**Kick-off: desktop food 3D printer**

Our dealers are asked for a desktop food 3D printer by pastry shops, cafés and cookery schools. They want to print chocolate, dough and purée in shapes too few for a mould. It stands on a counter and is run by kitchen staff; the dealers repair it.

**Targets**
- 400 a year. Middle price: cost matters, but not at the expense of cleaning.
- Print room 150 × 150 mm and 75 mm high; 70 mm/s across the print; 0.5 kg on the print surface.
- A charge of at least 50 ml, with 200 N of push on it for stiff pastes. Nozzles with a Luer lock to ISO 80369-7.
- Temperature settings from 32 to 65 °C in a room of up to 25 °C. No food may get hotter than the setting.
- Everything that food touches comes off by hand for washing. The charge can be changed with a full-height print still in place.
- At most 420 mm wide, 450 mm deep and 560 mm high, over all its movements but without plugs. At most 18 kg, so that one person can carry it.
- Supply from an approved 24 V, 5 A desk adapter with a 5.5 × 2.5 mm plug. No mains inside.
- Runs without a computer, from a USB stick.
- If the power fails, nothing may sink into the print.
- Dealers can take off the upper housing with hand tools, without disturbing the axes.

**Making it**
We have machining, sheet-metal work, welding, coating, 3D printing and an assembly room. Regular suppliers cover castings, mouldings, extrusions, rubber, springs, circuit boards and drive parts.

The designer's answer:

## What the paste asks of the machine

The push decides more than the motion does. A 60 ml food syringe has a bore of 28.6 mm, so 200 N on its 642 mm² is 0.31 MPa. A stroke of 92 mm gives 59 ml. That force must not reach the guides, or the nozzle will move whenever the paste stiffens.

The moving masses are small: about 1.4 kg for the bed with its load and 1.2 kg for the filled head. At 1 m/s² they need under 2 N besides friction.

| Question | Chosen | Alternative | Why it loses |
|---|---|---|---|
| Depth movement | Bed slides | Fixed bed, head moves both ways | Moves the whole 2.2 kg gantry and head, and needs a full-height frame along the 150 mm travel |
| Push | Screw in line with a syringe | Compressed air | Needs 3.1 bar and a compressor; the air keeps pushing after a stop |
| Heat | Heated sleeve above a plain barrel | Heater on the barrel | Puts wires and a plug on a part that gets washed |
| Lift | Two screws | Belts | 22 N of gantry and head would sink without power, unless braked |
| Housing | Folded, welded sheet | Moulded shell | Large tools to pay off over 400 a year |

## Fitting it on the counter

A 200 mm tray with 154 mm between its stops sweeps 354 mm. The Y motor lies behind that sweep, in a base that ends 290 mm behind the column fronts. A thin portal, 149 mm deep, stands across the base. A steel frame inside its columns carries Z, so the portal itself can lift off. The front and back stay open to the hands.

The plunger screw rises through its motor into a square mast. With the gantry up, the mast's top is at 475 mm, inside the hollow beam and 32 mm under the roof. The touchscreen sits in the front of the same beam, with a red stop button at its lower left.

## Keeping 200 N inside the head

The push runs from the piston to the syringe's shoulder, the barrel, its M39 × 2 thread, the sleeve, its ring, the barrel seat, the spine and the motor shelf, and so back to the motor. The rods carry only weight.

- **Drive:** a Tr8 × 1 screw at 0.14 N m and 25% efficiency gives 2π × 0.14 × 0.25 / 0.001 = 220 N.
- **Spine:** the force acts 36 mm from the centre of its section: 7,150 N mm, or about 6 MPa.
- **Barrel seat:** this is the thin place, with 1.5 mm beside its 42 mm bore. Half the load on those strips gives about 60 MPa, a quarter of the 240 MPa at which 6061-T6 yields.

A square acetal slider in the mast stops the screw turning, and a pin in the mast's slot ends the stroke. On the way home the 22 mm pusher passes a 23 mm lip in the sleeve and the piston doesn't, so the piston stays in its syringe.

## Heat without wires in the sink

A 30 W film wraps the aluminium sleeve inside the head cover. A phenolic ring parts the sleeve from the seat. Heat enters the barrel through the thread and spreads down a 6.3 mm wall. Thermistor and 94 °C fuse sit on the sleeve between the film's ends, on the hottest metal near the food.

The barrel gets as hot as the food and is unscrewed by hand, so it wears an acetal jacket, 53 mm across, with 3 mm of air inside. Close-fitting rubber would shed more heat than bare aluminium. Bare, the barrel sheds about 8 W/m²K; through the air (10) and off the jacket's larger outside (14) it sheds 1 / (1/10 + 1/14) = 5.8. The jacket's two inner ribs touch 10 of the barrel's 84 mm and shed about 11 there, which makes 6.4 in all, a fifth less than bare. At 65 °C in a 25 °C room the jacket's outside is then near 25 + 40 × 5.8 / 14 = 42 °C, and over the ribs up to 25 + 40 × 11 / 14 = 56 °C; that is to be measured.

A jacket that only turned the barrel would let it drop, hot and full, as soon as the thread let go. So the barrel stands in the jacket on a coned floor, which carries it down and pushes it back up. Two nylon thumb screws reach 3.2 mm into plain holes in the barrel's side. They keep the jacket up while the barrel is on the machine, and turn the two together. The barrel's end round the nozzle stays bare, so a hot-surface sign is stuck on the head cover's front.

## Four slides

| Axis | Drive | Needed | Available |
|---|---|---|---|
| X | 16-tooth pulley, GT2 belt | under 2 N and friction | 26 N, which takes 0.13 of the motor's 0.42 N m |
| Y | the same | under 2 N and friction | 26 N |
| Z | two Tr8 × 2 screws | 22 N | 300 N for the pair |
| Plunger | Tr8 × 1 | 212 N, with 12 N of piston drag | 220 N at half the motor's holding torque |

At 70 mm/s the pulleys turn at only 131 rpm.

**X.** Two 8 mm rods lie 42 mm apart, one above the other, with the belt between them. The nozzle is 53 mm ahead, so 11.8 N of head puts 11.8 × 53 / 42 = 15 N on each rod, against 431 N for its ball bush. Over the free 240 mm the nozzle sinks about 0.08 mm at mid-travel if the rod ends hold firmly, and 0.3 mm if they don't. Hence seats 26 mm deep with set screws.

**Y.** Four housed bushes run on two 8 mm rods. With 7 N at the middle of a 246 mm span, a rod sags 0.05 mm.

**Z.** The lead angle's tangent is 2 / (π × 7) = 0.09, below a greased nut's friction of about 0.13, so the screws should hold by themselves. Travel is 104 mm. Over a 75 mm print that leaves 29 mm, and the syringe must drop 26.5 mm to clear the sleeve.

## Pieces for 400 a year

Nothing here needs a dedicated mould or die.

| Pieces | Material | Process and what it asks |
|---|---|---|
| Portal, base, floor, frame | Steel DC01, 1.2 and 1.9 mm | Laser, brake, some welding, powder; large radii bent in steps |
| Motor, idler and cross brackets | Steel DC01, 1.9 and 3 mm | Laser, brake, zinc |
| Carriage, bed plate, flat plates, head cover | 5052-H32 | Laser; only the cover is folded |
| Rod supports, gantry ends, bush housings, spine, seat, shelf | 6061-T6 | Milled from flat bar; pocket corners rounded for the cutter |
| Barrel, heat sleeve, bed posts | 6061-T6 | Turned; two blind holes milled in the barrel's side |
| Mast | 6063-T6 | Sawn tube, milled slot |
| Bed tray | Stainless 430 | Laser, brake, food-safe powder |
| Belt grips, loom clamp | PA12 | Powder printing, which forms the belt teeth directly |
| Pusher, slider, barrel jacket; sleeve ring | Acetal; phenolic laminate | Turned or milled; the jacket turned, and tapped for its two screws |
| Bed springs; main board | Stainless 304; FR4 | Coiled; etched and fitted by a board maker |

Motors, rods, bushes, belts, screws, syringe, heater, touchscreen, switches, stop button, warning sign and fan are bought.

## Power and moving cables

Drivers, heater and fan take about 3.05 A at 24 V. With screen and USB the machine draws some 78 W of the adapter's 120 W. One 6 mm loom hangs behind the rods, enters the head from below and is clamped in the barrel seat. Its plug can be reached once the head cover is off. The X motor's lead loops inside the left column.

The rocker at the back cuts the drives and heater, but someone with a hand caught in front can't reach it in time. The stop button beside the touchscreen cuts them too: it breaks the coil circuit of a relay on the main board that feeds both, so a broken wire stops them as well. Its two wires run in the screen's lead. Releasing the button closes the relay again, so the controller reads the voltage behind it: once that has dropped, it holds drives and heater off until someone starts again on the screen.

## Assembly and service

The floor takes the Y drive and bed slide first, then the frame with Z motors and board. The gantry goes onto the Z rods with its right end loose, so that those rods set its width before the end is locked. Base shell, bed and head follow, and the portal comes down last. The Y belt is tensioned from below with the housing on.

To change the charge, the user homes the plunger, lifts the gantry and, holding the jacket, unscrews the barrel by four turns. The jacket brings the barrel down with it and takes it back up. For washing, once the barrel has cooled, the two thumb screws are backed out by hand and the barrel lifts out of the jacket.

## Check against the brief

| Target | Verdict |
|---|---|
| 400 a year, middle price | Processes suit the volume; not costed, so the price stays open until pieces and bought parts are priced |
| Print room 150 × 150 × 75 | Met: X 151.4 from the home switch's trip, Y 154 and Z 104 between stops |
| 70 mm/s, 0.5 kg | Met by calculation; print quality to be tested |
| 50 ml | Met: 59 ml |
| 200 N | Not shown: 220 N less about 12 N of piston drag, at half the motor's holding torque, is only 4% over, and efficiency and drag are assumed. The push is to be measured; if it falls short, a stronger motor is needed, as more current would warm the barrel |
| Luer nozzles | Met with 18 mm ones; longer ones need the Z collars set higher |
| 32 to 65 °C | Missed at both ends. The plunger motor alone may warm a bare barrel by 7 K; the jacket holds that warmth in, so it may be 7 / 0.8 = 9 K, or 34 °C in a 25 °C room. At 65 °C the outlet of a bare barrel may be 5 K cooler; the jacket saves about 1 K of that, so only 61 °C. To be worked out: how the motor's heat is led away before it reaches the barrel, and how the barrel carries more heat to its outlet. Then the food is to be measured at 32 and 65 °C |
| Never above the setting | Missed for settings under 34 °C in a 25 °C room, until the plunger motor is cooled; above that, to be tested |
| Washing by hand | Met: barrel and jacket, syringe, piston, nozzle and magnetic tray |
| Change over a full-height print | Met with the 18 mm nozzle, with about 2 mm to spare, or 1 mm with the bed levelled right up; missed with longer ones, until Z travels as much further |
| 420 × 450 × 560 mm | Met: 380 × 409 × 508 |
| 18 kg | Met on estimate: about 16 kg, 11 of them sheet steel |
| 24 V adapter, no mains | Met: 78 of 120 W, through a 5.5 × 2.5 mm socket |
| USB, no computer | Met: socket at the back, touchscreen in front |
| Nothing sinks without power | Expected from the lead; to be tested |
| Housing off with hand tools | Met: ten screws, two plugs and one cable tie |

Three weak spots can hurt someone or foul the machine, and must go:
- The column slots have no bellows, so crumbs and fingers can enter. They must be closed over the gantry's whole travel, without shortening it or keeping the portal from lifting off. To be worked out: how a bellows above the upper rod folds from 124 mm into 20, and how it hangs on gantry and frame instead of the portal.
- The Z drive can press 300 N, and 400 N at its peak, on a hand under the nozzle, and its screws keep hold after a stop. To be worked out: how little motor current lifts the 22 N, and how the hand is freed.
- The bed posts' two slots lie open wherever the tray leaves them, so food can fall onto the Y slide. They need strips that move with the posts and bend away at the base's ends, as stiff ones would be longer than the base.

Still open: the gantry's weight rests on the Z motors' own bearings, 11 N a side and about 15 N on the left with the head there. Such motors are often rated for only 10 N along the shaft. Unless the maker allows more, each screw needs a thrust bearing.

I accept these:
- All axes run open loop, and one switch homes both Z motors.
- The pusher's snap into the piston should hold about 25 N against 12 N of drag; this is to be tested.

The model that follows has no closed slots, no limit on the Z drive's push, no cooling for the plunger motor and no better heat path to the outlet yet, and can't be released without them.

design.py (build123d, millimetres) builds the pieces and their assembly, and ends with product, the parts list, where each made piece names the folder of its shop programs. Part 1 of 4:

FILE: design.py
"""Desktop food 3D printer: a bed on Y, a gantry on Z, a heated syringe head on X, and its plunger E."""

import math

from build123d import *


# Stock sheet, and holes for screws
SKIN, PLATE, THICK, ALU, TRAY_T = 1.21, 1.9, 3.04, 3.04, 0.91
M2, M3, M4 = 2, 3, 4
M2_CLEAR, M3_CLEAR, M4_CLEAR, M3_SINK, M4_SINK = 2.2, 3.4, 4.5, 6.8, 9
CLINCH_M3, CLINCH_M4, CLINCH_CLEAR, STUD_HOLE = 4.2, 5.4, 7, 4  # for self-clinching nuts and studs
WASHER_D, WASHER_BORE, WASHER_T = 7, 3.2, 0.5  # ISO 7089, M3
LEAD_IN, RELIEF, CORNER = 0.5, 2, 3
EDGE_BREAK = 0.2  # on the cut edges of the panels, brushed by hand before folding; the welds fill it along the seams

# Portal
WIDTH, HEIGHT, OPENING, UNDERSIDE = 380, 508, 232, 6
COLUMN = (WIDTH - OPENING) / 2
COLUMN_X = (WIDTH + OPENING) / 4
FRAME_Y = 146
FRAME_BACK = FRAME_Y + PLATE
DEPTH = FRAME_BACK + SKIN
CROWN_R, CURL_R = 20, 10 + SKIN
CURL = 19  # the lip under each rounded foot, long enough to lie on the brake's die
PORTAL_PLAY = 3  # from front to back, as the portal goes down over the frame
BEAM_Z, BEAM_LIP, SEAM = 356, 12, 0.3
HEM = 21  # the flanges that reach behind the frame
WINDOW_W, WINDOW_H, SCREEN_Z = 98, 60, 415
STOP_AT = (-89, 385)  # x and z of the stop button, below the screen's lead
SLOT_Y, SLOT_TOP = (104, 131), 372
WALL_X = (OPENING + SKIN) / 2
WALL_TABS, TAB_W, TAB_SLOT = (37, 88), 10, (3.2, 13)  # they locate the inner walls in the floor
STRIP_Z, STRIP_TABS, STRIP_SLOT = (10, 460), (110, 220, 330, 440), (2, 10.6)  # the wall behind the slot stands on the frame
PORTAL_SIDE_X, PORTAL_SIDE_Z = 175, (30, 180, 400)  # screws from behind
PORTAL_TOP_Z, BEAM_SCREW_X = 494, 70
TIE_HOLE, TIE_PITCH = 3.4, 7  # for the tie that holds the screen's lead to the inner wall, clear of the mast

# Base
BASE_W, BASE_TOP, NOSE_Y = 230, 56, -90
BASE_END = 290
NOSE_SCREW_Y, NOSE_SCREW_Z = (-78, -51), (18, 38)
POST_SLOT_W, POST_SLOT_Y = 10, (-75, 204)
FLOOR_TOP = UNDERSIDE + PLATE
FLOOR_HALF = BASE_W / 2 - SKIN - 0.2
WING_Y, TOE_Y = CURL + PORTAL_PLAY, NOSE_Y + CURL + 0.5  # the floor's front edges, in the columns and in the nose
BASE_SHIFT, BASE_LIFT, NOTCH_TOP = 16, 17, 30  # the cover comes off forward, up, and forward again; cable notch
FEET = ((175, 30), (172, 134), (100, -62), (100, 275))
FAN_AT, GRILLE_W, GRILLE_PITCH = (-143, 45), 3, 5.5
JACK_X, ROCKER_X, USB_X, PORT_Z = 45, 80, -88, 31
USB_CUT, USB_SCREWS, PANEL_PLAY = (16, 9), 29, 0.2  # USB-A; the play of socket and switch in their openings
TRUNK_X, TRUNK_Y = 100, 152  # the cable bundles along the base

# Frame
FRAME_HALF, FRAME_TOP = 186, 504
FLANGE_X = FRAME_HALF - PLATE
REAR_WINDOW_W, REAR_WINDOW_TOP, REAR_WINDOW_R = 218, 352, 18
LEG_X, GUSSET = 118, ((WING_Y, 200), (112, 420))
SIDE_FOOT_END, REAR_FOOT_W, FOOT_L, FOOT_RISE = 95, 20, 20, 13
FRAME_SCREWS = ((175, 45), (175, 85), (128, 135))
VENT_X, VENT_Z, VENT_PITCH, VENT_COUNT, VENT_SIZE = 143, 440, 9, 8, (36, 4)
BOARD_AT = (68, 120)  # y and z
BOARD_SIZE, BOARD_T, BOARD_HOLES, BOARD_HOLE = (90, 120), 1.6, (80, 110), 3.2
STANDOFF_D, STANDOFF_L = 4.2, 8
BOARD_X = -FRAME_HALF + STANDOFF_L
SOCKETS = {"power": (-24, -52), "head": (-17, 52), "screen": (-38, 36), "usb": (-38, -4), "y limit": (-38, -19), "fan": (-38, -33),
           "z limit": (33, 44), "x": (33, 22), "left z": (33, 0), "right z": (33, -20), "y": (33, -40)}  # on the board
RISER_CLIP_AT, TOP_CLIP_AT, LOOM_CLIP_AT = (78, 300), (-100, 476), (-60, 448)  # on the left flange, and twice on the back
CLIP_STUD_L, NUT_INSERT = 10, 1.8

# Guide rods, their supports, and the belts (GT2)
ROD, ROD_PLAY, ROD_L = 8, 0.01, 290
SUPPORT_W, SUPPORT_T, SUPPORT_H, SUPPORT_AXIS, SUPPORT_SCREWS, SUPPORT_TAP = 26, 12, 21, 12, 17, 9.5
BELT_PITCH, BELT_W, BELT_BACK, BELT_LAND, BELT_TOOTH, BELT_R = 2, 6, 0.38, 0.25, 0.75, 16 / math.pi
BELT_ROOT, BELT_TIP = 1.3, 0.7  # a tooth's width
TOOTH_PLAY, BELT_PLAY = (0.1, 0.2), 0.3  # in the grips: at a tooth's flank and tip; behind and beside the belt
DOWEL_L, DOWEL_DEPTH = 8, 6.3  # the spring pins that locate supports and brackets
X_BELT_TEETH, Y_BELT_TEETH = 300, 350
PULLEY_MID, MOTOR_OFFSET = 10.5, 18  # from the hub's end, and from the motor's face, to the middle of the belt
PILOT_BORE, IDLER_L, TENSION = 22.2, 10, 4  # NEMA 17 pilot; the idler's length; the slots' travel
PRESSED, SWITCH_SET = 8.5, 2  # from a home switch's screws to its striker at the stop (it trips at 9.1 and bottoms at 8.3); the Y switch's slots

# Bed, Y axis
BED, BED_TOP, BED_SKIRT, BED_Y, BED_R = 200, 78, 16, -12, 1.9
Y_RANGE = (-2, 152)
AXIS_Y = 63  # the nozzle, and the middle of the bed's travel
BED_PLATE, BED_WINDOW, BED_RIB, MAGNET_AT, MAGNET = BED - 2 * BED_R, 62, 14, 86, (10, 3)
SPRING_D, SPRING_WIRE, SPRING_COILS, SPRING_FREE, SPRING_L = 7.5, 1, 4, 14, 10  # 32 N each; the bed is levelled by 1 either way
POST_X, POST_Y, POST_D, POST_TAP, POST_EDGE = 80, 55, 7.94, 9, 0.3  # 5/16 inch bar
Y_ROD_X, Y_BLOCK_Y, Y_ROD_START = 45, 25, -68
CARRIAGE_HALF, CARRIAGE_ARM = 40, (18, 126)
CROSS_Y, CROSS_WEB, CROSS_EAR, CROSS_TOP = -60, (-14, 17), -24, 44  # the front bracket; the rear one stands opposite
Y_ROD_Z = FLOOR_TOP + PLATE + SUPPORT_AXIS
CARRIAGE_Z = Y_ROD_Z + 11
BED_PLATE_Z = BED_TOP - TRAY_T - ALU
POST_L = BED_PLATE_Z - SPRING_L - CARRIAGE_Z - ALU
Y_BELT_Z, Y_IDLER_Y = 32.75, -70
Y_MOTOR_Y = Y_IDLER_Y + Y_BELT_TEETH - 16
Y_MOUNT_W, Y_MOUNT_FOOT, Y_MOUNT_TOP, Y_MOUNT_SCREWS, Y_MOUNT_ARM = 44, 22, 54, (-4, 28), (183, 18, 38)
IDLER_MOUNT_Y, IDLER_MOUNT_TOP, IDLER_MOUNT_SCREWS = (-76, -57), 39, ((-7, -63), (7, -63))
Y_SWITCH_AT = (BED_Y + Y_RANGE[1] + CARRIAGE_HALF + PRESSED, 28)
Y_GRIP, Y_GRIP_SCREWS, Y_GRIP_DRAW = (22, 30), (14, 18), 0.3  # the last is the gap that its clamp plate draws up
Y_CLAMP_Z = Y_BELT_Z - BELT_R - BELT_BACK

# Gantry, Z axis
ROD_Y, ROD_GAP, GANTRY_Z = 116, 42, 224
Z_RANGE = (-1, 103)  # 75 of print height; the rest lifts the barrel clear to change the syringe. For a longer nozzle, the collars are set higher
END_X, END_W, END_H, END_Y = 120, 30, 60, (-15, 28.5)  # the gantry end, about the belt's middle
EAR_X, EAR_H = 55, 30
TONGUE_L, TONGUE_Y, TONGUE_H = 19, (4, 7.5), 28
BELT_ROOM, PULLEY_ROOM, MILL_R = 18, (11, 33), 3.5
ROD_SEAT, ROD_SET_X, PLATE_SCREWS, PLATE_SCREW_Z, PLATE_TAP = 26, 15, (6, 25), 26, 6
Z_ROD_X, Z_ROD_Y, Z_SCREW_X, Z_SCREW_Y = 132, FRAME_Y - SUPPORT_AXIS, 162, 121
PULLEY_X = (X_BELT_TEETH - 16) / 2
BUSH_BORE, BUSH_SEAT, BUSH_PASS, GROOVE_D, GROOVE_W = 15, 45.1, 10, 15.7, 1.1  # ball bush 8 x 15 x 45; DIN 472 groove
NUT_BORE, NUT_CIRCLE, NUT_TAP = 10.4, 16, 8  # Tr8 flange nut
X_ROD_SHIFT, KEY_HOLE = ROD_L / 2 - END_X - ROD_SEAT - 0.35, 5  # the X rods bottom in the left end; the right end is set on the Z rod, through its plate
X_PLATE_W, IDLER_PLATE_W = 46, 32
Z_MOTOR_Z, Z_MOUNT_W, Z_MOUNT_SCREWS, Z_MOUNT_H = 52, 40, (10, 16.5, 23), 27.5
Z_MOUNT_PINS, Z_MOUNT_PIN_HOLE = 28, 3.1
Z_SCREW_L, COUPLING_D, COUPLING_L, COUPLING_Z = 260, 19, 25, 64
Z_SUPPORTS = (86, GANTRY_Z + END_H / 2 + Z_RANGE[1] + SUPPORT_T / 2)
COLLAR_D, COLLAR_L = 16, 8
Z_SWITCH_AT = (-163, GANTRY_Z + EAR_H / 2 + Z_RANGE[1] + PRESSED)
X_SWITCH_Z = 6

# Head, X axis
HEAD_X, X_TRAVEL = 3, 152  # 150 of print width, and 1 more to each stop
X_RANGE = (-X_TRAVEL / 2 - HEAD_X, X_TRAVEL / 2 - HEAD_X)
COVER_W, COVER_Y, COVER_Z, COVER_R = 48, (-25, 43), (182, 270), 5  # y about the barrel's axis
HOUSING_L, HOUSING_W, HOUSING_H, HOUSING_FOOT, HOUSING_SCREWS = 50, 27, 19, (30, 4), (37, 21.5)
HOUSING_AXIS = ROD_Y - AXIS_Y - COVER_Y[1]
SHELF_W, SHELF_FRONT, SHELF_CHAMFER, SEAT_T, SHELF_T = 45, -23, 5, 7, 8
SPINE_FRONT, SPINE_SCREWS, SPINE_TAP, HOUSING_TAP = 25, (34.6, 29), 10, 7.2
SPINE_Z = (COVER_Z[0] + SEAT_T, COVER_Z[1] - SKIN - SHELF_T)
POCKET_W, POCKET_D, RIB_Z, POCKET_TOP = 25, 12.5, (211, 221), 254
LID_SCREWS = (16, 37)
LOOM_D, LOOM_Y, LOOM_NOTCH, LOOM_NOTCH_R = 6, 31, 22, 2  # the loom's plug passes through the notch
LOOM_CLAMP, LOOM_SCREWS, LOOM_TAP, LOOM_SQUEEZE = (17.5, 5), (11.5, 3), 6, 0.6
PLUG, PLUG_AT, PLUG_LUG, PLUG_PITCH = (12, 5, 12), (8.5, 221), (6, 1.5), 2  # its top, on the spine's front
X_GRIP_Z, X_GRIP_D, X_GRIP_NOSE, X_GRIP_SCREWS, X_GRIP_SCREW_Z = (-7.3, 3.3), 13.5, (6, 22), 14, -0.3
KEEPER_L = 36
E_SWITCH_X = -10

# Barrel and plunger, E axis
SEAT_BORE, SEAT_EDGE = 42, 0.3
RING_D, RING_BORE, RING_FLANGE, RING_PROUD = SEAT_BORE - 0.06, 39.1, (45, 1.5), 0.5  # the heat break between sleeve and seat
BARREL_D, BARREL_L, BARREL_R, CONE_L, CONE_D = 44, 83.5, 2, 7, 14
BARREL_TOP = COVER_Z[0] - RING_PROUD
THREAD_D, THREAD_PITCH, THREAD_L, THREAD_LEAD, THREAD_RELIEF = 39, 2, 8, 1.3, (39.5, 3)  # M39 x 2
BARREL_BORE, OUTLET_D = 31.4, 11
JACKET_D, JACKET_T, JACKET_PLAY, JACKET_LIP, JACKET_RIB = 53, 1.5, 0.2, 2, (-34, -26)  # the rib takes the screws; its height is from the barrel's rim
JACKET_MOUTH, JACKET_FLOOR = 34, 2  # the opening round the nozzle, and the thickness of the floor that carries the barrel
THUMB_D, THUMB_L, THUMB_HEAD, THUMB_HOLE = 5, 8, (12, 5), (5.4, 3.2)  # the jacket's M5 thumb screws, and their plain holes in the barrel
SIGN_R, SIGN_T, SIGN_Z = 14, 0.2, 225  # the hot-surface sign on the head cover
SYRINGE_D, SYRINGE_BORE, SYRINGE_Z, SYRINGE_TOP = 31, 28.6, 98.5, 200  # 60 ml
NOZZLE_L, NOZZLE_GAP = 18, 1.5  # the short one of the set; its hub stops under the syringe's shoulder
NOZZLE_Z = SYRINGE_Z - NOZZLE_GAP - NOZZLE_L
SLEEVE_D, SLEEVE_Z = 42, (COVER_Z[0] + SEAT_T + RING_FLANGE[1], 204.5)  # its heated body, inside the head cover
LIP_BORE, LIP_Z = 23, SYRINGE_TOP + 0.2  # it holds the syringe down, and strips the piston off the pusher
HEATER_Z, HEATER_T, HEATER_GAP = (SLEEVE_Z[0] + 0.5, SLEEVE_Z[1] - 0.5), 0.3, (-4, 8.5)
SENSOR_Z, SENSOR_T, FUSE_ANGLE, THERMISTOR_ANGLE = (194.5, 200.5), 2.3, 79, 94  # between the heater's ends, at half its height
E_STROKE, E_STRIP, E_DOWN = 92, 5, 10  # a full charge; the travel above it that frees the piston
E_RANGE = (-E_DOWN - E_STRIP, E_STROKE - E_DOWN)
PUSHER_D, PUSHER_H, PUSHER_EDGE, PUSHER_STUD, PUSHER_SLOT = 22, 3, 0.5, 6, (1.6, 2)
PUSHER_NECK, PUSHER_BARB, PUSHER_TIP = (12, 2), (16, 2.3), (11.6, 5.5)  # diameter, and how far under the disc it ends
PISTON_H, PISTON_LIP, PISTON_SQUEEZE = 8, 0.95, 0.15
PUSHER_TOP = SYRINGE_TOP + PUSHER_H - E_DOWN
MAST, MAST_WALL, MAST_R, MAST_TOP = 15.875, 1.6, 2, 372  # 5/8 inch square tube
MAST_Z = SPINE_Z[1] + 2
MAST_SEAT, MAST_SLOT, PIN_LOW = 16.2, 3.6, 267.5
DOG, DOG_HOLE, DOG_THREAD = (2, 1.5), 2.3, 8.5  # the set screws whose points lock mast and sleeve
PIN_Z = PIN_LOW + E_RANGE[1]
SLIDER, SLIDER_H, SLIDER_R, CAP = 12.4, 8, 1.5, 12.4
E_MOTOR_L, E_LEAD = 34, 1
E_SWITCH_Z = PUSHER_TOP - E_RANGE[0] + PRESSED

# Touchscreen
PANEL, SCREEN_PCB, SCREEN_HOLES, BOSS_D, BOSS_L = (105, 67), (124, 76), (116, 68), 5, 5
PANEL_T, GASKET_T = 4.3, 1  # the foam is squeezed by 0.3

# Stepper, NEMA 17
MOTOR_S = 42.3  # side of the square flange
MOTOR_L = 40  # body length behind the flange's face
MOTOR_P = 31  # pitch of the four screw holes
MOTOR_HOLE = 3  # tapped screw hole
MOTOR_DEEP = 4.5  # depth of the screw hole
MOTOR_PILOT = 22  # centring boss's diameter
MOTOR_PH = 2  # centring boss's height
MOTOR_D = 5  # shaft diameter
MOTOR_SL = 24  # shaft's length from the flange's face
MOTOR_FLAT = 4.5  # from the flat to the shaft's far side
MOTOR_CUT = 5  # width of the cut that makes the flat
MOTOR_CL = 15  # length of the flat from the shaft's end
MOTOR_FRONT = 8  # front end cap's thickness
MOTOR_REAR = 9  # rear end cap's thickness
MOTOR_CH = 4.5  # chamfer of the four corners
MOTOR_WIRE = 1.2  # lead's outer diameter

# Pulley, GT2
PULLEY_TEETH = 16  # teeth
PULLEY_OD = 9.68  # diameter over the teeth
PULLEY_DEPTH = 0.75  # groove depth
PULLEY_TOP = 1.3  # groove width at the mouth
PULLEY_BOT = 1.12  # groove width at the bottom
PULLEY_ROUND = 0.5  # groove corner radius
PULLEY_FACE = 7  # width between the flanges
PULLEY_FD = 13  # flange diameter
PULLEY_FT = 1  # flange thickness
PULLEY_HUB = 13  # hub diameter
PULLEY_HUBL = 6  # hub length
PULLEY_L = 15  # length overall
PULLEY_BORE = 5  # bore, H8
PULLEY_SCREW = 3  # set screw thread
PULLEY_SCREWL = 3  # set screw length

# Home switch
SWITCH_HX = -8.6  # lever's hinge along x
SWITCH_HY = 7.6  # lever's hinge above the mounting holes
SWITCH_REACH = 16  # lever's length from its hinge
SWITCH_LIFT = 12.5  # lever's slope at rest
SWITCH_WIDE = 3.6  # lever width
SWITCH_L = 19.8  # case length
SWITCH_H = 10.2  # case height
SWITCH_T = 6.4  # case thickness
SWITCH_BELOW = 2.9  # mounting holes above the case's foot
SWITCH_PITCH = 9.5  # between the mounting holes
SWITCH_HOLE = 2.35  # mounting hole
SWITCH_PX = -2.5  # plunger from the middle, along x
SWITCH_PD = 2  # plunger diameter
SWITCH_TX = [-8, 0.8, 8]  # terminals along x
SWITCH_TERM_W = 3.2  # terminal width
SWITCH_TERM_L = 6.4  # terminal length
SWITCH_TERM_T = 0.5  # terminal thickness
SWITCH_EYE = 1.6  # hole in the terminal

# Housed ball bush
SLIDE_BLOCK_SHAFT = 8  # shaft diameter (h6, hardened)
SLIDE_BLOCK_H = 11  # shaft's centre from the seat
SLIDE_BLOCK_W = 34  # width
SLIDE_BLOCK_L = 30  # length along the shaft
SLIDE_BLOCK_T = 22  # overall height
SLIDE_BLOCK_WING = 18  # height at the screws
SLIDE_BLOCK_D = 15  # bush diameter
SLIDE_BLOCK_LB = 24  # length of the bush or bushes inside
SLIDE_BLOCK_BX = 24  # screws' pitch across
SLIDE_BLOCK_BY = 18  # screws' pitch along the shaft
SLIDE_BLOCK_TH = 4  # thread in the seat
SLIDE_BLOCK_DEEP = 8  # thread depth
SLIDE_BLOCK_HOLE = 3.4  # hole on through the block, for a smaller screw from the far side

# Long ball bush
BUSH_SHAFT = 8  # shaft diameter (h6, hardened)
BUSH_D = 15  # outer diameter
BUSH_L = 45  # length
BUSH_SPAN = 35  # over the retaining ring grooves
BUSH_RING = 1.1  # groove width
BUSH_ROOT = 14.3  # groove diameter

# Circlip, DIN 472
CIRCLIP_T = 1  # ring thickness
CIRCLIP_LUG = 3.7  # height of the lugs, across the ring
CIRCLIP_B = 2  # ring's width opposite the gap
CIRCLIP_HOLE = 1.7  # plier holes
CIRCLIP_GROOVE = 15.7  # groove diameter
CIRCLIP_GAP = 4.2  # gap between the lugs, fitted

# Socket for the 24 V adapter's barrel plug, 5.5 x 2.5
JACK_PIN = 2.45  # centre pin
JACK_MOUTH = 6.3  # opening for the plug
JACK_FLANGE = 13.8  # flange diameter
JACK_FLANGE_H = 2  # flange height
JACK_NECK = 12  # major diameter of the neck's thread
JACK_FLATS = 11  # across the neck's two flats
JACK_LEN = 14  # neck length behind the panel's front
JACK_DEEP = 10  # depth that the plug enters
JACK_NUT = 14  # nut, across flats
JACK_NUT_H = 4.3  # nut height
JACK_TAGS = [[0, 0], [0, -4], [0, 4]]  # solder tags, as [x, y]: centre pin, sleeve, switch
JACK_TAG = [2.2, 0.4, 4.5]  # tag: width, thickness, length

# Power switch
ROCKER_L = 21  # rim length, in front of the panel
ROCKER_W = 15  # rim width
ROCKER_RIM = 2  # rim thickness
ROCKER_CUT_L = 19.2  # cut-out length
ROCKER_CUT_W = 13  # cut-out width
ROCKER_PANEL_MAX = 2.5  # thickest panel
ROCKER_DEPTH = 12.5  # body depth behind the panel's front, without the tabs
ROCKER_TILT = 10  # tilt of the rocker to either side
ROCKER_TAB_W = 4.8  # width of the push-on tabs
ROCKER_TAB_L = 7.5  # length of the tabs
ROCKER_TABS = [[0, 0], [7, 0]]  # tabs' places, x and y

# Stop button
STOP_NECK = 16  # major diameter of the neck's thread
STOP_L = 20  # neck length behind the panel's front
STOP_RIM = 20  # rim diameter, in front of the panel
STOP_HEAD = 29  # mushroom head's diameter
STOP_H = 18  # height in front of the panel
STOP_NUT_D = 20  # ring nut's diameter
STOP_NUT_H = 3  # ring nut's height
STOP_TAG = 4  # solder tags: length, and distance from the middle

# Fan
FAN_S = 40  # side of the square frame
FAN_T = 10  # depth of the frame
FAN_P = 32  # pitch of the four screw holes
FAN_HOLE = 3.5  # screw hole
FAN_FL = 5  # thickness of each of the two flanges
FAN_BORE = 37.4  # air duct's inner diameter
FAN_HUB = 21  # rotor hub's diameter
FAN_BLADES = 7  # blades
FAN_ARMS = 3  # struts that hold the motor
FAN_ARM = 2  # depth of the struts
FAN_WIRE = 1.2  # lead's outer diameter

# Rubber foot
FOOT_D = 12  # diameter at the product
FOOT_D2 = 10  # diameter at the floor
FOOT_H = 6  # height
FOOT_HOLE = 3.3  # hole for the screw
FOOT_SINK = 6.8  # recess for the screw's head
FOOT_SEAT = 2.2  # from the product to the face under the screw's head
FOOT_WASHER = 8.4  # washer's outside diameter

# P-clips
TRUNK_CLIP_D, LOOM_CLIP_D = 12, LOOM_D  # the bundles that they hold
CLIP_W = 10  # width of the band
CLIP_T = 1.2  # thickness of the band
CLIP_BEND = 1  # inner radius of the upper leg's bend
CLIP_HOLE = 4.4  # screw hole
CLIP_LEG = 8  # from the bundle to the screw
TRUNK_CLIP_HX, LOOM_CLIP_HX = TRUNK_CLIP_D / 2 + CLIP_LEG, LOOM_CLIP_D / 2 + CLIP_LEG

# Cable ties
TIE_W = 2.5  # width of the band
TIE_T = 1  # thickness of the band
TIE_HEAD = 4.5  # side of the head
SCREEN_LEAD_D, SWITCH_WIRE_D = 4, 1.2  # what they hold
MOTOR_TIE = 23  # from the X motor's face to its tie

# Hexagon standoff
PILLAR_M = 2  # both threads, major diameter
PILLAR_PITCH = 0.4  # thread pitch
PILLAR_L = 12  # length of the hexagon, the height that it gives
PILLAR_STUD = 3  # stud length
PILLAR_AF = 4  # width across flats
PILLAR_DEPTH = 4  # female thread depth

# Spacer
SPACER_D = 6  # outer diameter
SPACER_BORE = 3.2  # bore
SPACER_L = 10  # length
SPACER_EDGE = 0.2  # edge break outside
SPACER_LEAD = 0.15  # chamfer of the bore

# Spring pin, ISO 8752
PIN_D = 3  # nominal diameter: that of the drilled hole
PIN_L = 12  # length
PIN_WALL = 0.6  # wall thickness
PIN_CHAMFER = 0.6  # length of the tapered ends
PIN_SLOT = 0.36  # slot width, fitted

LOW = (Align.CENTER, Align.CENTER, Align.MIN)
HIGH = (Align.CENTER, Align.CENTER, Align.MAX)
SIDES = (-1, 1)
RIGHT, LEFT, BACK, FRONT, UP, DOWN = (1, 0, 0), (-1, 0, 0), (0, 1, 0), (0, -1, 0), (0, 0, 1), (0, 0, -1)


def at(point, z=UP, x=None):
    """A place at point whose z axis, and x axis if given, point those ways."""
    return Plane(origin=point, x_dir=x, z_dir=z).location


def grid(dx, dy, x=0, y=0):
    return [(x + i * dx / 2, y + j * dy / 2) for i in SIDES for j in SIDES]


def span(x0, x1, y0, y1, radius=0):
    """A rectangle between its edges."""
    with BuildSketch() as face:
        with Locations(((x0 + x1) / 2, (y0 + y1) / 2)):
            Rectangle(abs(x1 - x0), abs(y1 - y0))
        if radius:
            fillet(face.vertices(), radius)
    return face.sketch


def outline(*corners):
    """A polygon; a corner with a third number is rounded to that radius."""
    with BuildSketch() as face:
        with BuildLine():
            Polyline(*[c[:2] for c in corners], close=True)
        make_face()
        for x, y, radius in (c for c in corners if len(c) == 3):
            fillet(face.vertices().sort_by_distance((x, y, 0))[0], radius)
    return face.sketch


def bent(points, radii, thick, side):
    """The section of a folded sheet: its outside runs through the points, with these outer radii."""
    with BuildSketch() as section:
        with BuildLine():
            FilletPolyline(*points, radius=radii)
            offset(amount=thick, side=side)
        make_face()
    return section.sketch


def cut_edges(sheet, thick, above=-math.inf, below=math.inf):
    """The square edges along a sheet's outline and openings, between two heights; round holes stay sharp for their pressed nuts and screws."""
    rims = [(face, face.edges()) for face in sheet.faces()]

    def square(edge):
        one, other = (face.normal_at(edge @ 0.5) for face, rim in rims if edge in rim)
        return abs(one.dot(other)) < 0.01

    return [e for e in sheet.edges() if above < e.center().Z < below and not e.is_closed and not math.isclose(e.length, thick, abs_tol=0.001) and square(e)]


def drilled(d, depth):
    """The solid of a tapped blind hole, to subtract: the thread, the tap drill beyond it, and its point."""
    pitch = {M2: 0.4, M3: 0.5, M4: 0.7}[d]
    r, end = (d - pitch) / 2, depth + 3 * pitch
    with BuildPart() as hole:
        revolve(Plane.XZ * outline((0, 0), (d / 2, 0), (d / 2, -depth), (r, -depth), (r, -end), (0, -end - 0.6 * r)), Axis.Z)
    return hole.part


BASE_SCREWS = [(y, z) for front in NOSE_SCREW_Y for y in (front, 2 * AXIS_Y - front) for z in NOSE_SCREW_Z]
Y_SUPPORTS = [(s * Y_ROD_X, y) for y in (CROSS_Y, 2 * AXIS_Y - CROSS_Y) for s in SIDES]
Y_MOUNT_HOLES = [(Y_MOUNT_SCREWS[0], Y_MOTOR_Y + s * Y_MOUNT_SCREWS[1] / 2) for s in SIDES]
BLOCK_SCREWS = [p for x, y in grid(2 * Y_ROD_X, 2 * Y_BLOCK_Y) for p in grid(SLIDE_BLOCK_BX, SLIDE_BLOCK_BY, x, y)]
PORTAL_SCREWS = [(s * x, z) for s in SIDES for x, z in [*((PORTAL_SIDE_X, z) for z in PORTAL_SIDE_Z), (COLUMN_X, PORTAL_TOP_Z), (BEAM_SCREW_X, PORTAL_TOP_Z)]]
Z_SUPPORT_HOLES = [(s * Z_ROD_X + k * SUPPORT_SCREWS / 2, z) for z in Z_SUPPORTS for s in SIDES for k in SIDES]
Z_MOUNT_HOLES = [(s * Z_SCREW_X, Z_MOTOR_Z + rise) for s in SIDES for rise in Z_MOUNT_SCREWS]
# Pinned: the left Y rod, the left Z rod, the foot of the right one, and the Z motors. The other supports are tightened with the slide run up to them.
Y_DOWELS = Y_SUPPORTS[::2]
Z_DOWELS = [(s * Z_ROD_X, z) for z in Z_SUPPORTS for s in SIDES][:3]
Z_MOUNT_DOWELS = [(s * Z_SCREW_X + k * Z_MOUNT_PINS / 2, Z_MOTOR_Z + Z_MOUNT_SCREWS[1]) for s in SIDES for k in SIDES]
HOUSING_HOLES = [p for s in SIDES for p in grid(*HOUSING_SCREWS, 0, GANTRY_Z + s * ROD_GAP / 2)]


# The portal: seven sheets, welded and ground flush, then coated


def make_column_front(edge=EDGE_BREAK):
    with BuildPart() as front:
        path = [(CURL, UNDERSIDE), (0, UNDERSIDE), (0, HEIGHT), (DEPTH, HEIGHT), (DEPTH, HEIGHT - HEM)]
        extrude(Plane.YZ * bent(path, [CURL_R, CROWN_R, 2 * SKIN], SKIN, Side.RIGHT), amount=COLUMN / 2, both=True)
        with Locations(at((0, DEPTH, PORTAL_TOP_Z), BACK)):
            Hole(M3_CLEAR / 2, SKIN)
        if edge:
            chamfer(cut_edges(front.part, SKIN), edge)
    return front.part


def make_beam_cover(edge=EDGE_BREAK):
    with BuildPart() as beam:
        path = [(BEAM_LIP, BEAM_Z), (0, BEAM_Z), (0, HEIGHT), (DEPTH, HEIGHT), (DEPTH, HEIGHT - HEM)]
        extrude(Plane.YZ * bent(path, [2 * SKIN, CROWN_R, 2 * SKIN], SKIN, Side.RIGHT), amount=OPENING / 2, both=True)
        for s in SIDES:  # the seams down the front; roof and lip are welded
            extrude(Plane.XY.offset(BEAM_Z + 4) * span(s * (OPENING / 2 - SEAM), s * OPENING, 0, CROWN_R + 4), amount=HEIGHT, mode=Mode.SUBTRACT)
        with BuildSketch(Plane.XZ):
            with Locations((0, SCREEN_Z)):
                RectangleRounded(WINDOW_W, WINDOW_H, 1)
        extrude(amount=-SKIN, mode=Mode.SUBTRACT)
        with Locations(at((STOP_AT[0], 0, STOP_AT[1]), FRONT)):
            Hole((STOP_NECK + PANEL_PLAY) / 2, SKIN)
        with Locations(*[at((s * BEAM_SCREW_X, DEPTH, PORTAL_TOP_Z), BACK) for s in SIDES]):
            Hole(M3_CLEAR / 2, SKIN)
        if edge:
            chamfer(cut_edges(beam.part, SKIN), edge)
    return beam.part


def make_inner_wall(edge=EDGE_BREAK):
    """Open below and behind, so that the portal lifts off past the X rods and the cables."""
    top, rear = HEIGHT - SKIN, SLOT_Y[1] - PORTAL_PLAY
    with BuildPart() as wall:
        with BuildSketch(Plane.YZ):
            add(outline((SKIN, FLOOR_TOP, CURL_R), (SLOT_Y[0], FLOOR_TOP), (SLOT_Y[0], SLOT_TOP, CORNER), (rear, SLOT_TOP), (rear, top), (SKIN, top, CROWN_R - SKIN + 0.2)))
            for y in WALL_TABS:
                add(span(y - TAB_W / 2, y + TAB_W / 2, UNDERSIDE + 0.2, FLOOR_TOP))
            with Locations(*[(AXIS_Y, SCREEN_Z + s * TIE_PITCH / 2) for s in SIDES]):
                Circle(TIE_HOLE / 2, mode=Mode.SUBTRACT)
        extrude(amount=SKIN / 2, both=True)
        if edge:
            chamfer(cut_edges(wall.part, SKIN), edge)
    return wall.part


def make_right_wall(edge=EDGE_BREAK):
    top, hem_top = HEIGHT - SKIN, HEIGHT - HEM - RELIEF
    with BuildPart() as wall:
        path = [(0, DEPTH - 2 * HEM), (0, DEPTH), (-HEM, DEPTH)]
        extrude(Plane.XY.offset(UNDERSIDE) * bent(path, 2 * SKIN, SKIN, Side.LEFT), amount=hem_top - UNDERSIDE)
        side = outline((SKIN, UNDERSIDE + SKIN, CURL_R - SKIN + 0.2), (CURL + 0.5, UNDERSIDE + SKIN), (CURL + 0.5, UNDERSIDE), (DEPTH - 4, UNDERSIDE), (DEPTH - 4, hem_top + RELIEF),
                       (FRAME_BACK, hem_top + RELIEF), (FRAME_BACK, top, 2 * SKIN), (SKIN, top, CROWN_R - SKIN + 0.2))
        extrude(Plane.YZ * side, amount=SKIN, dir=LEFT)
        with Locations(*[at((PORTAL_SIDE_X - WIDTH / 2, DEPTH, z), BACK) for z in PORTAL_SIDE_Z]):
            Hole(M3_CLEAR / 2, SKIN)
        if edge:
            chamfer(cut_edges(wall.part, SKIN), edge)
    return wall.part


def make_left_wall(edge=EDGE_BREAK):
    with BuildPart() as wall:
        add(mirror(make_right_wall(edge), about=Plane.YZ, mode=Mode.PRIVATE))
    return wall.part


# The base


def make_base_cover(edge=EDGE_BREAK):
    with BuildPart() as cover:
        path = [(NOSE_Y + CURL, UNDERSIDE), (NOSE_Y, UNDERSIDE), (NOSE_Y, BASE_TOP), (BASE_END, BASE_TOP)]
        extrude(Plane.YZ * bent(path, CURL_R, SKIN, Side.RIGHT), amount=BASE_W / 2, both=True)
        with BuildSketch(Plane.XY.offset(BASE_TOP)):
            with Locations(*[(s * POST_X, sum(POST_SLOT_Y) / 2) for s in SIDES]):
                SlotOverall(POST_SLOT_Y[1] - POST_SLOT_Y[0], POST_SLOT_W, rotation=90)
        extrude(amount=-SKIN, mode=Mode.SUBTRACT)
        if edge:
            chamfer(cut_edges(cover.part, SKIN), edge)
    return cover.part


def make_base_side(edge=EDGE_BREAK):
    nose, top, r = NOSE_Y + SKIN, BASE_TOP - SKIN, CURL_R - SKIN + 0.2
    with BuildPart() as side:
        with BuildSketch(Plane.YZ):
            add(outline((nose, UNDERSIDE + SKIN, r), (TOE_Y, UNDERSIDE + SKIN), (TOE_Y, UNDERSIDE), (BASE_END, UNDERSIDE), (BASE_END, top), (nose, top, r)))
            add(span(WING_Y - 1, FRAME_BACK + BASE_SHIFT + 1, 0, FLOOR_TOP + 0.2), mode=Mode.SUBTRACT)  # clears the floor's wing
            add(span(SLOT_Y[0], SLOT_Y[1] + BASE_SHIFT, 0, NOTCH_TOP, CORNER), mode=Mode.SUBTRACT)
            with Locations(*BASE_SCREWS):
                Circle(M3_CLEAR / 2, mode=Mode.SUBTRACT)
        extrude(amount=SKIN / 2, both=True)
        if edge:
            chamfer(cut_edges(side.part, SKIN), edge)
    return side.part


def make_floor(edge=EDGE_BREAK):
    with BuildPart() as floor:
        path = [(TOE_Y, UNDERSIDE), (BASE_END, UNDERSIDE), (BASE_END, BASE_TOP - SKIN - 0.2)]
        extrude(Plane.YZ * bent(path, 2 * PLATE, PLATE, Side.LEFT), amount=FLOOR_HALF, both=True)
        extrude(Plane.XY.offset(UNDERSIDE) * span(-FRAME_HALF, FRAME_HALF, WING_Y, FRAME_BACK - 0.2, CORNER), amount=PLATE)
        with BuildSketch(Plane.XY.offset(UNDERSIDE)):
            with Locations(*[(x + k * SUPPORT_SCREWS / 2, y) for x, y in Y_SUPPORTS for k in SIDES], *[(s * x, y) for x, y in FRAME_SCREWS for s in SIDES], *Y_MOUNT_HOLES):
                Circle(M4_CLEAR / 2)
            with Locations(*Y_DOWELS):
                Circle(PIN_D / 2)
            with Locations(*IDLER_MOUNT_SCREWS):  # the Y belt is tensioned from below
                SlotCenterToCenter(TENSION, M3_CLEAR, rotation=90)
            with Locations(*grid(FAN_P, FAN_P, *FAN_AT)):
                Circle(M3_CLEAR / 2)
            with Locations(*[(s * x, y) for x, y in FEET for s in SIDES]):
                Circle(CLINCH_M3 / 2)
            with Locations(*[(s * (TRUNK_X - TRUNK_CLIP_HX), TRUNK_Y) for s in SIDES]):
                Circle(STUD_HOLE / 2)
            with Locations(*[(s * WALL_X, y) for y in WALL_TABS for s in SIDES]):
                Rectangle(*TAB_SLOT)
            for k in range(-2, 3):  # the fan's grille
                with Locations((FAN_AT[0] + k * GRILLE_PITCH, FAN_AT[1])):
                    SlotOverall(FAN_BORE - 3 * k * k, GRILLE_W, rotation=90)
        extrude(amount=PLATE, mode=Mode.SUBTRACT)
        with BuildSketch(Plane.XZ.offset(-BASE_END)):
            with Locations((JACK_X, PORT_Z)):
                Circle((JACK_NECK + PANEL_PLAY) / 2)
                Rectangle(2 * JACK_NECK, JACK_FLATS + PANEL_PLAY, mode=Mode.INTERSECT)
            with Locations((ROCKER_X, PORT_Z)):
                Rectangle(ROCKER_CUT_L + PANEL_PLAY, ROCKER_CUT_W)
            with Locations((USB_X, PORT_Z)):
                RectangleRounded(*USB_CUT, 1)
            with Locations(*[(USB_X + s * USB_SCREWS / 2, PORT_Z) for s in SIDES]):
                Circle(M3_CLEAR / 2)
        extrude(amount=PLATE, mode=Mode.SUBTRACT)
        if edge:
            chamfer(cut_edges(floor.part, PLATE), edge)
    return floor.part


def make_frame(edge=EDGE_BREAK):
    """The back of the portal, with a deep flange down each column and four feet."""
    low, half = FLOOR_TOP + 0.3, REAR_WINDOW_W / 2
    with BuildPart() as frame:
        path = [(-FRAME_HALF, WING_Y), (-FRAME_HALF, FRAME_BACK), (FRAME_HALF, FRAME_BACK), (FRAME_HALF, WING_Y)]
        extrude(Plane.XY.offset(low) * bent(path, 2 * PLATE, PLATE, Side.RIGHT), amount=FRAME_TOP - low)
        extrude(Plane.YZ * outline(*GUSSET, (GUSSET[1][0], HEIGHT), (0, HEIGHT), (0, GUSSET[0][1])), amount=WIDTH, both=True, mode=Mode.SUBTRACT)
        with BuildSketch(Plane.XZ.offset(-FRAME_BACK)):
            add(span(-half, half, 0, REAR_WINDOW_TOP, REAR_WINDOW_R))
            add(span(-LEG_X, LEG_X, 0, BASE_TOP + BASE_LIFT + 1))
            with Locations(*[(s * VENT_X, VENT_Z) for s in SIDES]):
                with GridLocations(0, VENT_PITCH, 1, VENT_COUNT):
                    SlotOverall(*VENT_SIZE)
            with Locations(*[(s * WALL_X, z) for z in STRIP_TABS for s in SIDES]):
                Rectangle(*STRIP_SLOT)
            with Locations(*Z_SUPPORT_HOLES):
                Circle(M4_CLEAR / 2)
            with Locations(*Z_MOUNT_HOLES):
                Circle(M3_CLEAR / 2)
            with Locations(*Z_DOWELS, *Z_MOUNT_DOWELS):
                Circle(PIN_D / 2)
            with Locations(*PORTAL_SCREWS):
                Circle(CLINCH_M3 / 2)
            with Locations((TOP_CLIP_AT[0], TOP_CLIP_AT[1] - TRUNK_CLIP_HX), (LOOM_CLIP_AT[0] + LOOM_CLIP_HX, LOOM_CLIP_AT[1])):
                Circle(STUD_HOLE / 2)
            with Locations(*[(Z_SWITCH_AT[0] + s * SWITCH_PITCH / 2, Z_SWITCH_AT[1]) for s in SIDES]):
                Circle(M2 / 2)
        extrude(amount=PLATE, mode=Mode.SUBTRACT)
        extrude(Plane.XY * span(-WIDTH, WIDTH, 0, SIDE_FOOT_END + RELIEF), amount=FOOT_RISE, mode=Mode.SUBTRACT)
        extrude(Plane.XY * span(-LEG_X - REAR_FOOT_W - RELIEF, LEG_X + REAR_FOOT_W + RELIEF, 0, DEPTH), amount=FOOT_RISE, mode=Mode.SUBTRACT)
        for s in SIDES:
            side_foot = bent([(s * FRAME_HALF, FOOT_RISE), (s * FRAME_HALF, FLOOR_TOP), (s * (FRAME_HALF - FOOT_L), FLOOR_TOP)], 2 * PLATE, PLATE, Side.RIGHT if s > 0 else Side.LEFT)
            extrude(Plane.XZ.offset(-WING_Y) * side_foot, amount=SIDE_FOOT_END - WING_Y, dir=BACK)
            rear_foot = bent([(FRAME_BACK, FOOT_RISE), (FRAME_BACK, FLOOR_TOP), (FRAME_BACK - FOOT_L, FLOOR_TOP)], 2 * PLATE, PLATE, Side.RIGHT)
            extrude(Plane.YZ.offset(s * LEG_X) * rear_foot, amount=REAR_FOOT_W, dir=(s, 0, 0))
        with Locations(*[(s * x, y, FLOOR_TOP + PLATE) for x, y in FRAME_SCREWS for s in SIDES]):
            Hole(CLINCH_M4 / 2, PLATE)
        with Locations(*[(s * FEET[0][0], FEET[0][1], FLOOR_TOP + PLATE) for s in SIDES]):
            Hole(CLINCH_CLEAR / 2, PLATE)  # over the nuts of the feet
        with Locations(at((-FRAME_HALF, RISER_CLIP_AT[0] + TRUNK_CLIP_HX, RISER_CLIP_AT[1]), LEFT)):
            Hole(STUD_HOLE / 2, PLATE)
        with Locations(*[at((-FRAME_HALF, y, z), LEFT) for y, z in grid(*BOARD_HOLES, *BOARD_AT)]):
            Hole(STANDOFF_D / 2, PLATE)
        if edge:
            chamfer(cut_edges(frame.part, PLATE, above=FOOT_RISE + EDGE_BREAK), edge)  # the feet are shut in the columns
    return frame.part


def make_slot_strip(edge=EDGE_BREAK):
    """The inner wall behind the slot; its tabs are welded into the frame, and the cables pass over its top."""
    with BuildPart() as strip:
        with BuildSketch(Plane.YZ):
            add(span(SLOT_Y[1], FRAME_Y, *STRIP_Z))
            for z in STRIP_TABS:
                add(span(FRAME_Y, FRAME_BACK - 0.2, z - TAB_W / 2, z + TAB_W / 2))
        extrude(amount=SKIN / 2, both=True)
        if edge:
            chamfer(cut_edges(strip.part, SKIN), edge)
    return strip.part


# The Y axis


def make_cross_bracket():
    half, rise = BASE_W / 2 - SKIN, CROSS_TOP - FLOOR_TOP
    with BuildPart() as bracket:
        section = bent([(-half, rise), (-half, 0), (half, 0), (half, rise)], 2 * PLATE, PLATE, Side.LEFT)
        extrude(Plane.XZ.offset(-CROSS_WEB[0]) * section, amount=CROSS_WEB[1] - CROSS_WEB[0], dir=BACK)
        ear = outline((CROSS_WEB[0], 5), (CROSS_WEB[0], rise), (CROSS_EAR, rise, CORNER), (CROSS_EAR, 5, CORNER))
        for s in SIDES:
            extrude(Plane.YZ.offset(s * half) * ear, amount=PLATE, dir=(-s, 0, 0))
        with Locations(*[at((s * half, y - CROSS_Y, z - FLOOR_TOP), (s, 0, 0)) for s in SIDES for y in NOSE_SCREW_Y for z in NOSE_SCREW_Z]):
            Hole(CLINCH_M3 / 2, PLATE)
        with Locations(*[(s * Y_ROD_X + k * SUPPORT_SCREWS / 2, 0, PLATE) for s in SIDES for k in SIDES]):
            Hole(M4_CLEAR / 2, PLATE)
        with Locations(*[(s * FEET[2][0], FEET[2][1] - CROSS_Y, PLATE) for s in SIDES]):
            Hole(CLINCH_CLEAR / 2, PLATE)  # over the nuts of the feet
        with Locations(*[(s * Y_ROD_X, 0, PLATE) for s in SIDES]):
            Hole(PIN_D / 2, PLATE)
        with BuildSketch():
            with Locations(*[(x, y - CROSS_Y) for x, y in IDLER_MOUNT_SCREWS]):
                SlotCenterToCenter(TENSION, M3_CLEAR, rotation=90)
        extrude(amount=PLATE, mode=Mode.SUBTRACT)
    return bracket.part


def make_rod_support():
    """Its seat lies on z = 0, and the rod runs along y."""
    with BuildPart() as support:
        Box(SUPPORT_W, SUPPORT_T, SUPPORT_H, align=LOW)
        with Locations(*[at((0, s * SUPPORT_T / 2, SUPPORT_AXIS), (0, s, 0)) for s in SIDES]):
            CounterSinkHole(ROD / 2, ROD / 2 + LEAD_IN, SUPPORT_T / 2, 90)
        with Locations((0, 0, SUPPORT_H)):
            Hole(M4 / 2, SUPPORT_H - SUPPORT_AXIS)
        with Locations(*[at((s * SUPPORT_SCREWS / 2, 0, 0), DOWN) for s in SIDES]):
            add(drilled(M4, SUPPORT_TAP), mode=Mode.SUBTRACT)
        with Locations(at((0, 0, 0), DOWN)):
            CounterSinkHole(PIN_D / 2, PIN_D / 2 + 0.3, DOWEL_DEPTH, 90)
    return support.part


def make_y_motor_bracket():
    """About the belt's plane and the motor's axis, on the floor."""
    face, axis, (arm_y, arm_low, arm_high) = -MOTOR_OFFSET, Y_BELT_Z - FLOOR_TOP, Y_MOUNT_ARM
    with BuildPart() as bracket:
        section = bent([(face, Y_MOUNT_TOP - FLOOR_TOP), (face, 0), (face + Y_MOUNT_FOOT, 0)], 2 * PLATE, PLATE, Side.LEFT)
        extrude(Plane.XZ * section, amount=Y_MOUNT_W / 2, both=True)
        extrude(Plane.YZ.offset(face) * span(arm_y - Y_MOTOR_Y, 0, arm_low - FLOOR_TOP, arm_high - FLOOR_TOP, CORNER), amount=PLATE)  # carries the home switch
        with BuildSketch(Plane.YZ.offset(face)):
            with Locations((0, axis)):
                Circle(PILOT_BORE / 2)
            with Locations(*grid(MOTOR_P, MOTOR_P, 0, axis)):
                Circle(M3_CLEAR / 2)
            with Locations(*[(Y_SWITCH_AT[0] - Y_MOTOR_Y, Y_SWITCH_AT[1] - FLOOR_TOP + s * SWITCH_PITCH / 2) for s in SIDES]):
                SlotCenterToCenter(SWITCH_SET, M2_CLEAR)
        extrude(amount=PLATE, mode=Mode.SUBTRACT)
        with Locations(*[(x, y - Y_MOTOR_Y, PLATE) for x, y in Y_MOUNT_HOLES]):
            Hole(CLINCH_M4 / 2, PLATE)
    return bracket.part


def make_y_idler_bracket():
    """A fork about the belt's plane and the idler's axis; it slides on the cross bracket to tension the belt."""
    half, seat = IDLER_L / 2 + SPACER_L + PLATE, FLOOR_TOP + PLATE
    with BuildPart() as bracket:
        section = bent([(-half, IDLER_MOUNT_TOP - seat), (-half, 0), (half, 0), (half, IDLER_MOUNT_TOP - seat)], 2 * PLATE, PLATE, Side.LEFT)
        extrude(Plane.XZ.offset(Y_IDLER_Y - IDLER_MOUNT_Y[0]) * section, amount=IDLER_MOUNT_Y[1] - IDLER_MOUNT_Y[0], dir=BACK)
        with Locations(at((half, 0, Y_BELT_Z - seat), RIGHT)):
            Hole(M3_CLEAR / 2)
        with Locations(*[(x, y - Y_IDLER_Y, PLATE) for x, y in IDLER_MOUNT_SCREWS]):
            Hole(CLINCH_M3 / 2, PLATE)
    return bracket.part


def make_y_carriage():
    with BuildPart() as carriage:
        with BuildSketch():
            Rectangle(2 * POST_X, 2 * CARRIAGE_HALF)
            with GridLocations(2 * POST_X, 0, 2, 1):
                RectangleRounded(*CARRIAGE_ARM, 2 * CORNER)
            with Locations(*BLOCK_SCREWS, *grid(2 * POST_X, 2 * POST_Y)):
                Circle(M4_CLEAR / 2, mode=Mode.SUBTRACT)
            with GridLocations(*Y_GRIP_SCREWS, 2, 2):
                Circle(M3_CLEAR / 2, mode=Mode.SUBTRACT)
        extrude(amount=ALU)
    return carriage.part


def tooth(s, flank=0, deeper=0):
    """Four corners of the belt tooth whose middle lies s along the pitch line, with that play: along it, and beyond the tooth's tip."""
    root, tip, crest = BELT_ROOT / 2 + flank, BELT_TIP / 2 + flank, -BELT_LAND - BELT_TOOTH - deeper
    return [(s - root, -BELT_LAND), (s - tip, crest), (s + tip, crest), (s + root, -BELT_LAND)]


def belt_slot(length):
    """The toothed slot that takes a belt's lower run, with the pitch line on y = 0."""
    ends = length / 2 + 2
    teeth = [(u, -h) for k in range(-round(ends / BELT_PITCH), round(ends / BELT_PITCH)) for u, h in tooth((k + 0.5) * BELT_PITCH, *TOOTH_PLAY)]
    return outline((teeth[0][0], -BELT_BACK - BELT_PLAY), (teeth[-1][0], -BELT_BACK - BELT_PLAY), *teeth[::-1])


def make_y_belt_grip():
    """It lies under the carriage; the belt's two ends lie in its open teeth, between two cheeks."""
    with BuildPart() as grip:
        Box(*Y_GRIP, CARRIAGE_Z - Y_CLAMP_Z - Y_GRIP_DRAW, align=HIGH)
        extrude(Plane.YZ * Pos(0, Y_BELT_Z - BELT_R - CARRIAGE_Z) * belt_slot(Y_GRIP[1]), amount=BELT_W / 2 + BELT_PLAY, both=True, mode=Mode.SUBTRACT)
        with GridLocations(*Y_GRIP_SCREWS, 2, 2):
            Hole(M3_CLEAR / 2)
    return grip.part


def make_y_belt_clamp():
    """Four screws draw it against the belt's back, which lies on z = 0."""
    with BuildPart() as clamp:
        with BuildSketch():
            RectangleRounded(*Y_GRIP, CORNER)
            with GridLocations(*Y_GRIP_SCREWS, 2, 2):
                Circle(M3 / 2, mode=Mode.SUBTRACT)
        extrude(amount=-ALU)
    return clamp.part


def make_bed_post():
    with BuildPart() as post:
        Cylinder(POST_D / 2, POST_L, align=LOW)
        chamfer(post.edges().filter_by(GeomType.CIRCLE), POST_EDGE)
        with Locations(at((0, 0, POST_L)), at((0, 0, 0), DOWN)):
            add(drilled(M4, POST_TAP), mode=Mode.SUBTRACT)
    return post.part


def make_bed_spring():
    """It holds the bed plate up against the head of its levelling screw."""
    with BuildPart() as spring:
        Cylinder(SPRING_D / 2, SPRING_L, align=LOW)
        Hole(SPRING_D / 2 - SPRING_WIRE)
    return spring.part


def make_bed_plate():
    with BuildPart() as plate:
        with BuildSketch():
            RectangleRounded(BED_PLATE, BED_PLATE, CORNER)
            with GridLocations(BED_WINDOW + BED_RIB, BED_WINDOW + BED_RIB, 2, 2):
                RectangleRounded(BED_WINDOW, BED_WINDOW, 2 * CORNER, mode=Mode.SUBTRACT)
            with GridLocations(2 * MAGNET_AT, 2 * MAGNET_AT, 2, 2):
                Circle(MAGNET[0] / 2 + 0.1, mode=Mode.SUBTRACT)
        extrude(amount=ALU)
        with Locations(*[(x, y, ALU) for x, y in grid(2 * POST_X, 2 * POST_Y)]):
            CounterSinkHole(M4_CLEAR / 2, M4_SINK / 2, counter_sink_angle=90)
    return plate.part

def make_bed_tray(edge=EDGE_BREAK):
    """It lifts off its magnets to be washed. Its top lies on z = 0."""
    half, flat = BED / 2, BED / 2 - BED_R - 0.5
    with BuildPart() as tray:
        section = bent([(-half, -BED_SKIRT), (-half, 0), (half, 0), (half, -BED_SKIRT)], BED_R, TRAY_T, Side.RIGHT)
        extrude(Plane.XZ * section, amount=flat, both=True)
        extrude(Plane.YZ * section, amount=flat, both=True)
        for s in SIDES:  # below the bends, the skirts run on to close the corners
            extrude(Plane.XZ.offset(s * half) * span(-half + 0.1, half - 0.1, -BED_SKIRT, -BED_R - 0.5), amount=TRAY_T, dir=(0, s, 0))
            extrude(Plane.YZ.offset(s * half) * span(-half + TRAY_T + 0.2, half - TRAY_T - 0.2, -BED_SKIRT, -BED_R - 0.5), amount=TRAY_T, dir=(-s, 0, 0))
        if edge:
            chamfer(cut_edges(tray.part, TRAY_T, below=-BED_R - 2 * EDGE_BREAK), edge)  # all round the skirts
    return tray.part


# The Z axis and the gantry


def make_z_motor_bracket():
    """About the middle of the motor's face."""
    back = FRAME_Y - Z_SCREW_Y
    with BuildPart() as bracket:
        extrude(Plane.YZ * bent([(-MOTOR_S / 2, 0), (back, 0), (back, Z_MOUNT_H)], 2 * THICK, THICK, Side.LEFT), amount=Z_MOUNT_W / 2, both=True)
        with Locations((0, 0, THICK)):
            Hole(PILOT_BORE / 2, THICK)
            with GridLocations(MOTOR_P, MOTOR_P, 2, 2):
                Hole(M3_CLEAR / 2, THICK)
        with Locations(*[at((0, back, rise), BACK) for rise in Z_MOUNT_SCREWS]):
            Hole(M3 / 2, THICK)
        with Locations(*[at((s * Z_MOUNT_PINS / 2, back, Z_MOUNT_SCREWS[1]), BACK) for s in SIDES]):
            Hole(Z_MOUNT_PIN_HOLE / 2, THICK)
    return bracket.part


def bush_seat(mouth):
    """The room for a ball bush along z, centred on z = 0: a shoulder below, a circlip's groove and the mouth above."""
    r, low, high = BUSH_BORE / 2, -BUSH_L / 2, BUSH_SEAT - BUSH_L / 2
    half = outline((0, -mouth), (BUSH_PASS / 2, -mouth), (BUSH_PASS / 2, low), (r, low), (r, high), (GROOVE_D / 2, high), (GROOVE_D / 2, high + GROOVE_W),
                   (r, high + GROOVE_W), (r, mouth - 0.3), (r + 0.3, mouth), (0, mouth))
    with BuildPart() as seat:
        revolve(Plane.XZ * half, Axis.Z)
    return seat.part


END_BUSH = (Z_ROD_X - END_X, Z_ROD_Y - ROD_Y)
END_NUT = (Z_SCREW_X - END_X, Z_SCREW_Y - ROD_Y)
END_SWITCH = [(-TONGUE_L + PRESSED, -X_SWITCH_Z + s * SWITCH_PITCH / 2) for s in SIDES]


def make_gantry_end():
    """The right one, about the belt's middle at its inner face; turned over, it is the left one."""
    with BuildPart() as end:
        extrude(span(0, END_W, *END_Y), amount=END_H / 2, both=True)
        extrude(span(END_W, EAR_X, *END_Y), amount=EAR_H / 2, both=True)  # carries the nut
        extrude(span(-TONGUE_L, 0, *TONGUE_Y), amount=TONGUE_H / 2, both=True)  # stops the head
        front = Plane.XZ.offset(-END_Y[0])
        extrude(front * span(-2 * MILL_R, PULLEY_ROOM[1], -BELT_ROOM / 2, BELT_ROOM / 2, MILL_R), amount=END_Y[0] - TONGUE_Y[0], mode=Mode.SUBTRACT)
        extrude(front * span(*PULLEY_ROOM, -BELT_ROOM / 2, BELT_ROOM / 2, MILL_R), amount=END_Y[0] - TONGUE_Y[1], mode=Mode.SUBTRACT)
        with Locations(*[at((0, 0, s * ROD_GAP / 2), LEFT) for s in SIDES]):
            CounterSinkHole(ROD / 2, ROD / 2 + LEAD_IN, ROD_SEAT, 90)
            Hole(ROD / 2 - 0.15, ROD_SEAT + 1)
        with Locations(END_BUSH):
            add(bush_seat(END_H / 2), mode=Mode.SUBTRACT)
        with Locations(at((*END_NUT, -EAR_H / 2), DOWN), at((*END_NUT, EAR_H / 2), UP)):
            Hole(NUT_BORE / 2, EAR_H / 2)
            with PolarLocations(NUT_CIRCLE / 2, 4, 45):
                add(drilled(M3, NUT_TAP), mode=Mode.SUBTRACT)
        with Locations(*[at((ROD_SET_X, END_Y[0], s * ROD_GAP / 2), FRONT) for s in SIDES]):
            Hole(M4 / 2, -END_Y[0])
        with Locations(*[at((x, END_Y[0], s * PLATE_SCREW_Z), FRONT) for x in PLATE_SCREWS for s in SIDES]):
            add(drilled(M3, PLATE_TAP), mode=Mode.SUBTRACT)
        with Locations(*[at((x, TONGUE_Y[1], z), BACK) for x, z in END_SWITCH]):
            Hole(M2 / 2, TONGUE_Y[1] - TONGUE_Y[0])
    return end.part


def end_plate(width):
    """A plate on a gantry end, about its pulley's axis; the slots tension the belt."""
    inner = END_X - PULLEY_X - 1
    with BuildSketch() as plate:
        add(span(inner, inner + width, -END_H / 2 - 1, END_H / 2 + 1, CORNER))
        with Locations(*[(END_X - PULLEY_X + x, s * PLATE_SCREW_Z) for x in PLATE_SCREWS for s in SIDES]):
            SlotCenterToCenter(TENSION / 2, M3_CLEAR, mode=Mode.SUBTRACT)
    return plate.sketch


def make_x_motor_plate():
    with BuildPart() as plate:
        extrude(end_plate(X_PLATE_W), amount=ALU)
        with Locations((0, 0, ALU)):
            Hole(PILOT_BORE / 2)
            with GridLocations(MOTOR_P, MOTOR_P, 2, 2):
                CounterSinkHole(M3_CLEAR / 2, M3_SINK / 2, counter_sink_angle=90)
    return plate.part


def make_x_idler_plate():
    with BuildPart() as plate:
        extrude(end_plate(IDLER_PLATE_W), amount=ALU)
        Hole(M3_CLEAR / 2)
        with Locations(*[(END_X - PULLEY_X + ROD_SET_X, s * ROD_GAP / 2) for s in SIDES]):
            Hole(KEY_HOLE / 2)  # over the rods' set screws
    return plate.part


# The head; its pieces are built about the barrel's axis


def make_bush_housing():
    """Its seat lies on z = 0, and the rod runs along x."""
    with BuildPart() as housing:
        Box(HOUSING_L, HOUSING_W, HOUSING_H, align=LOW)
        Box(HOUSING_L, *HOUSING_FOOT, align=LOW)
        with Locations(at((0, 0, HOUSING_AXIS), RIGHT)):
            add(bush_seat(HOUSING_L / 2), mode=Mode.SUBTRACT)
        with GridLocations(*HOUSING_SCREWS, 2, 2):
            Hole(M3_CLEAR / 2)
    return housing.part
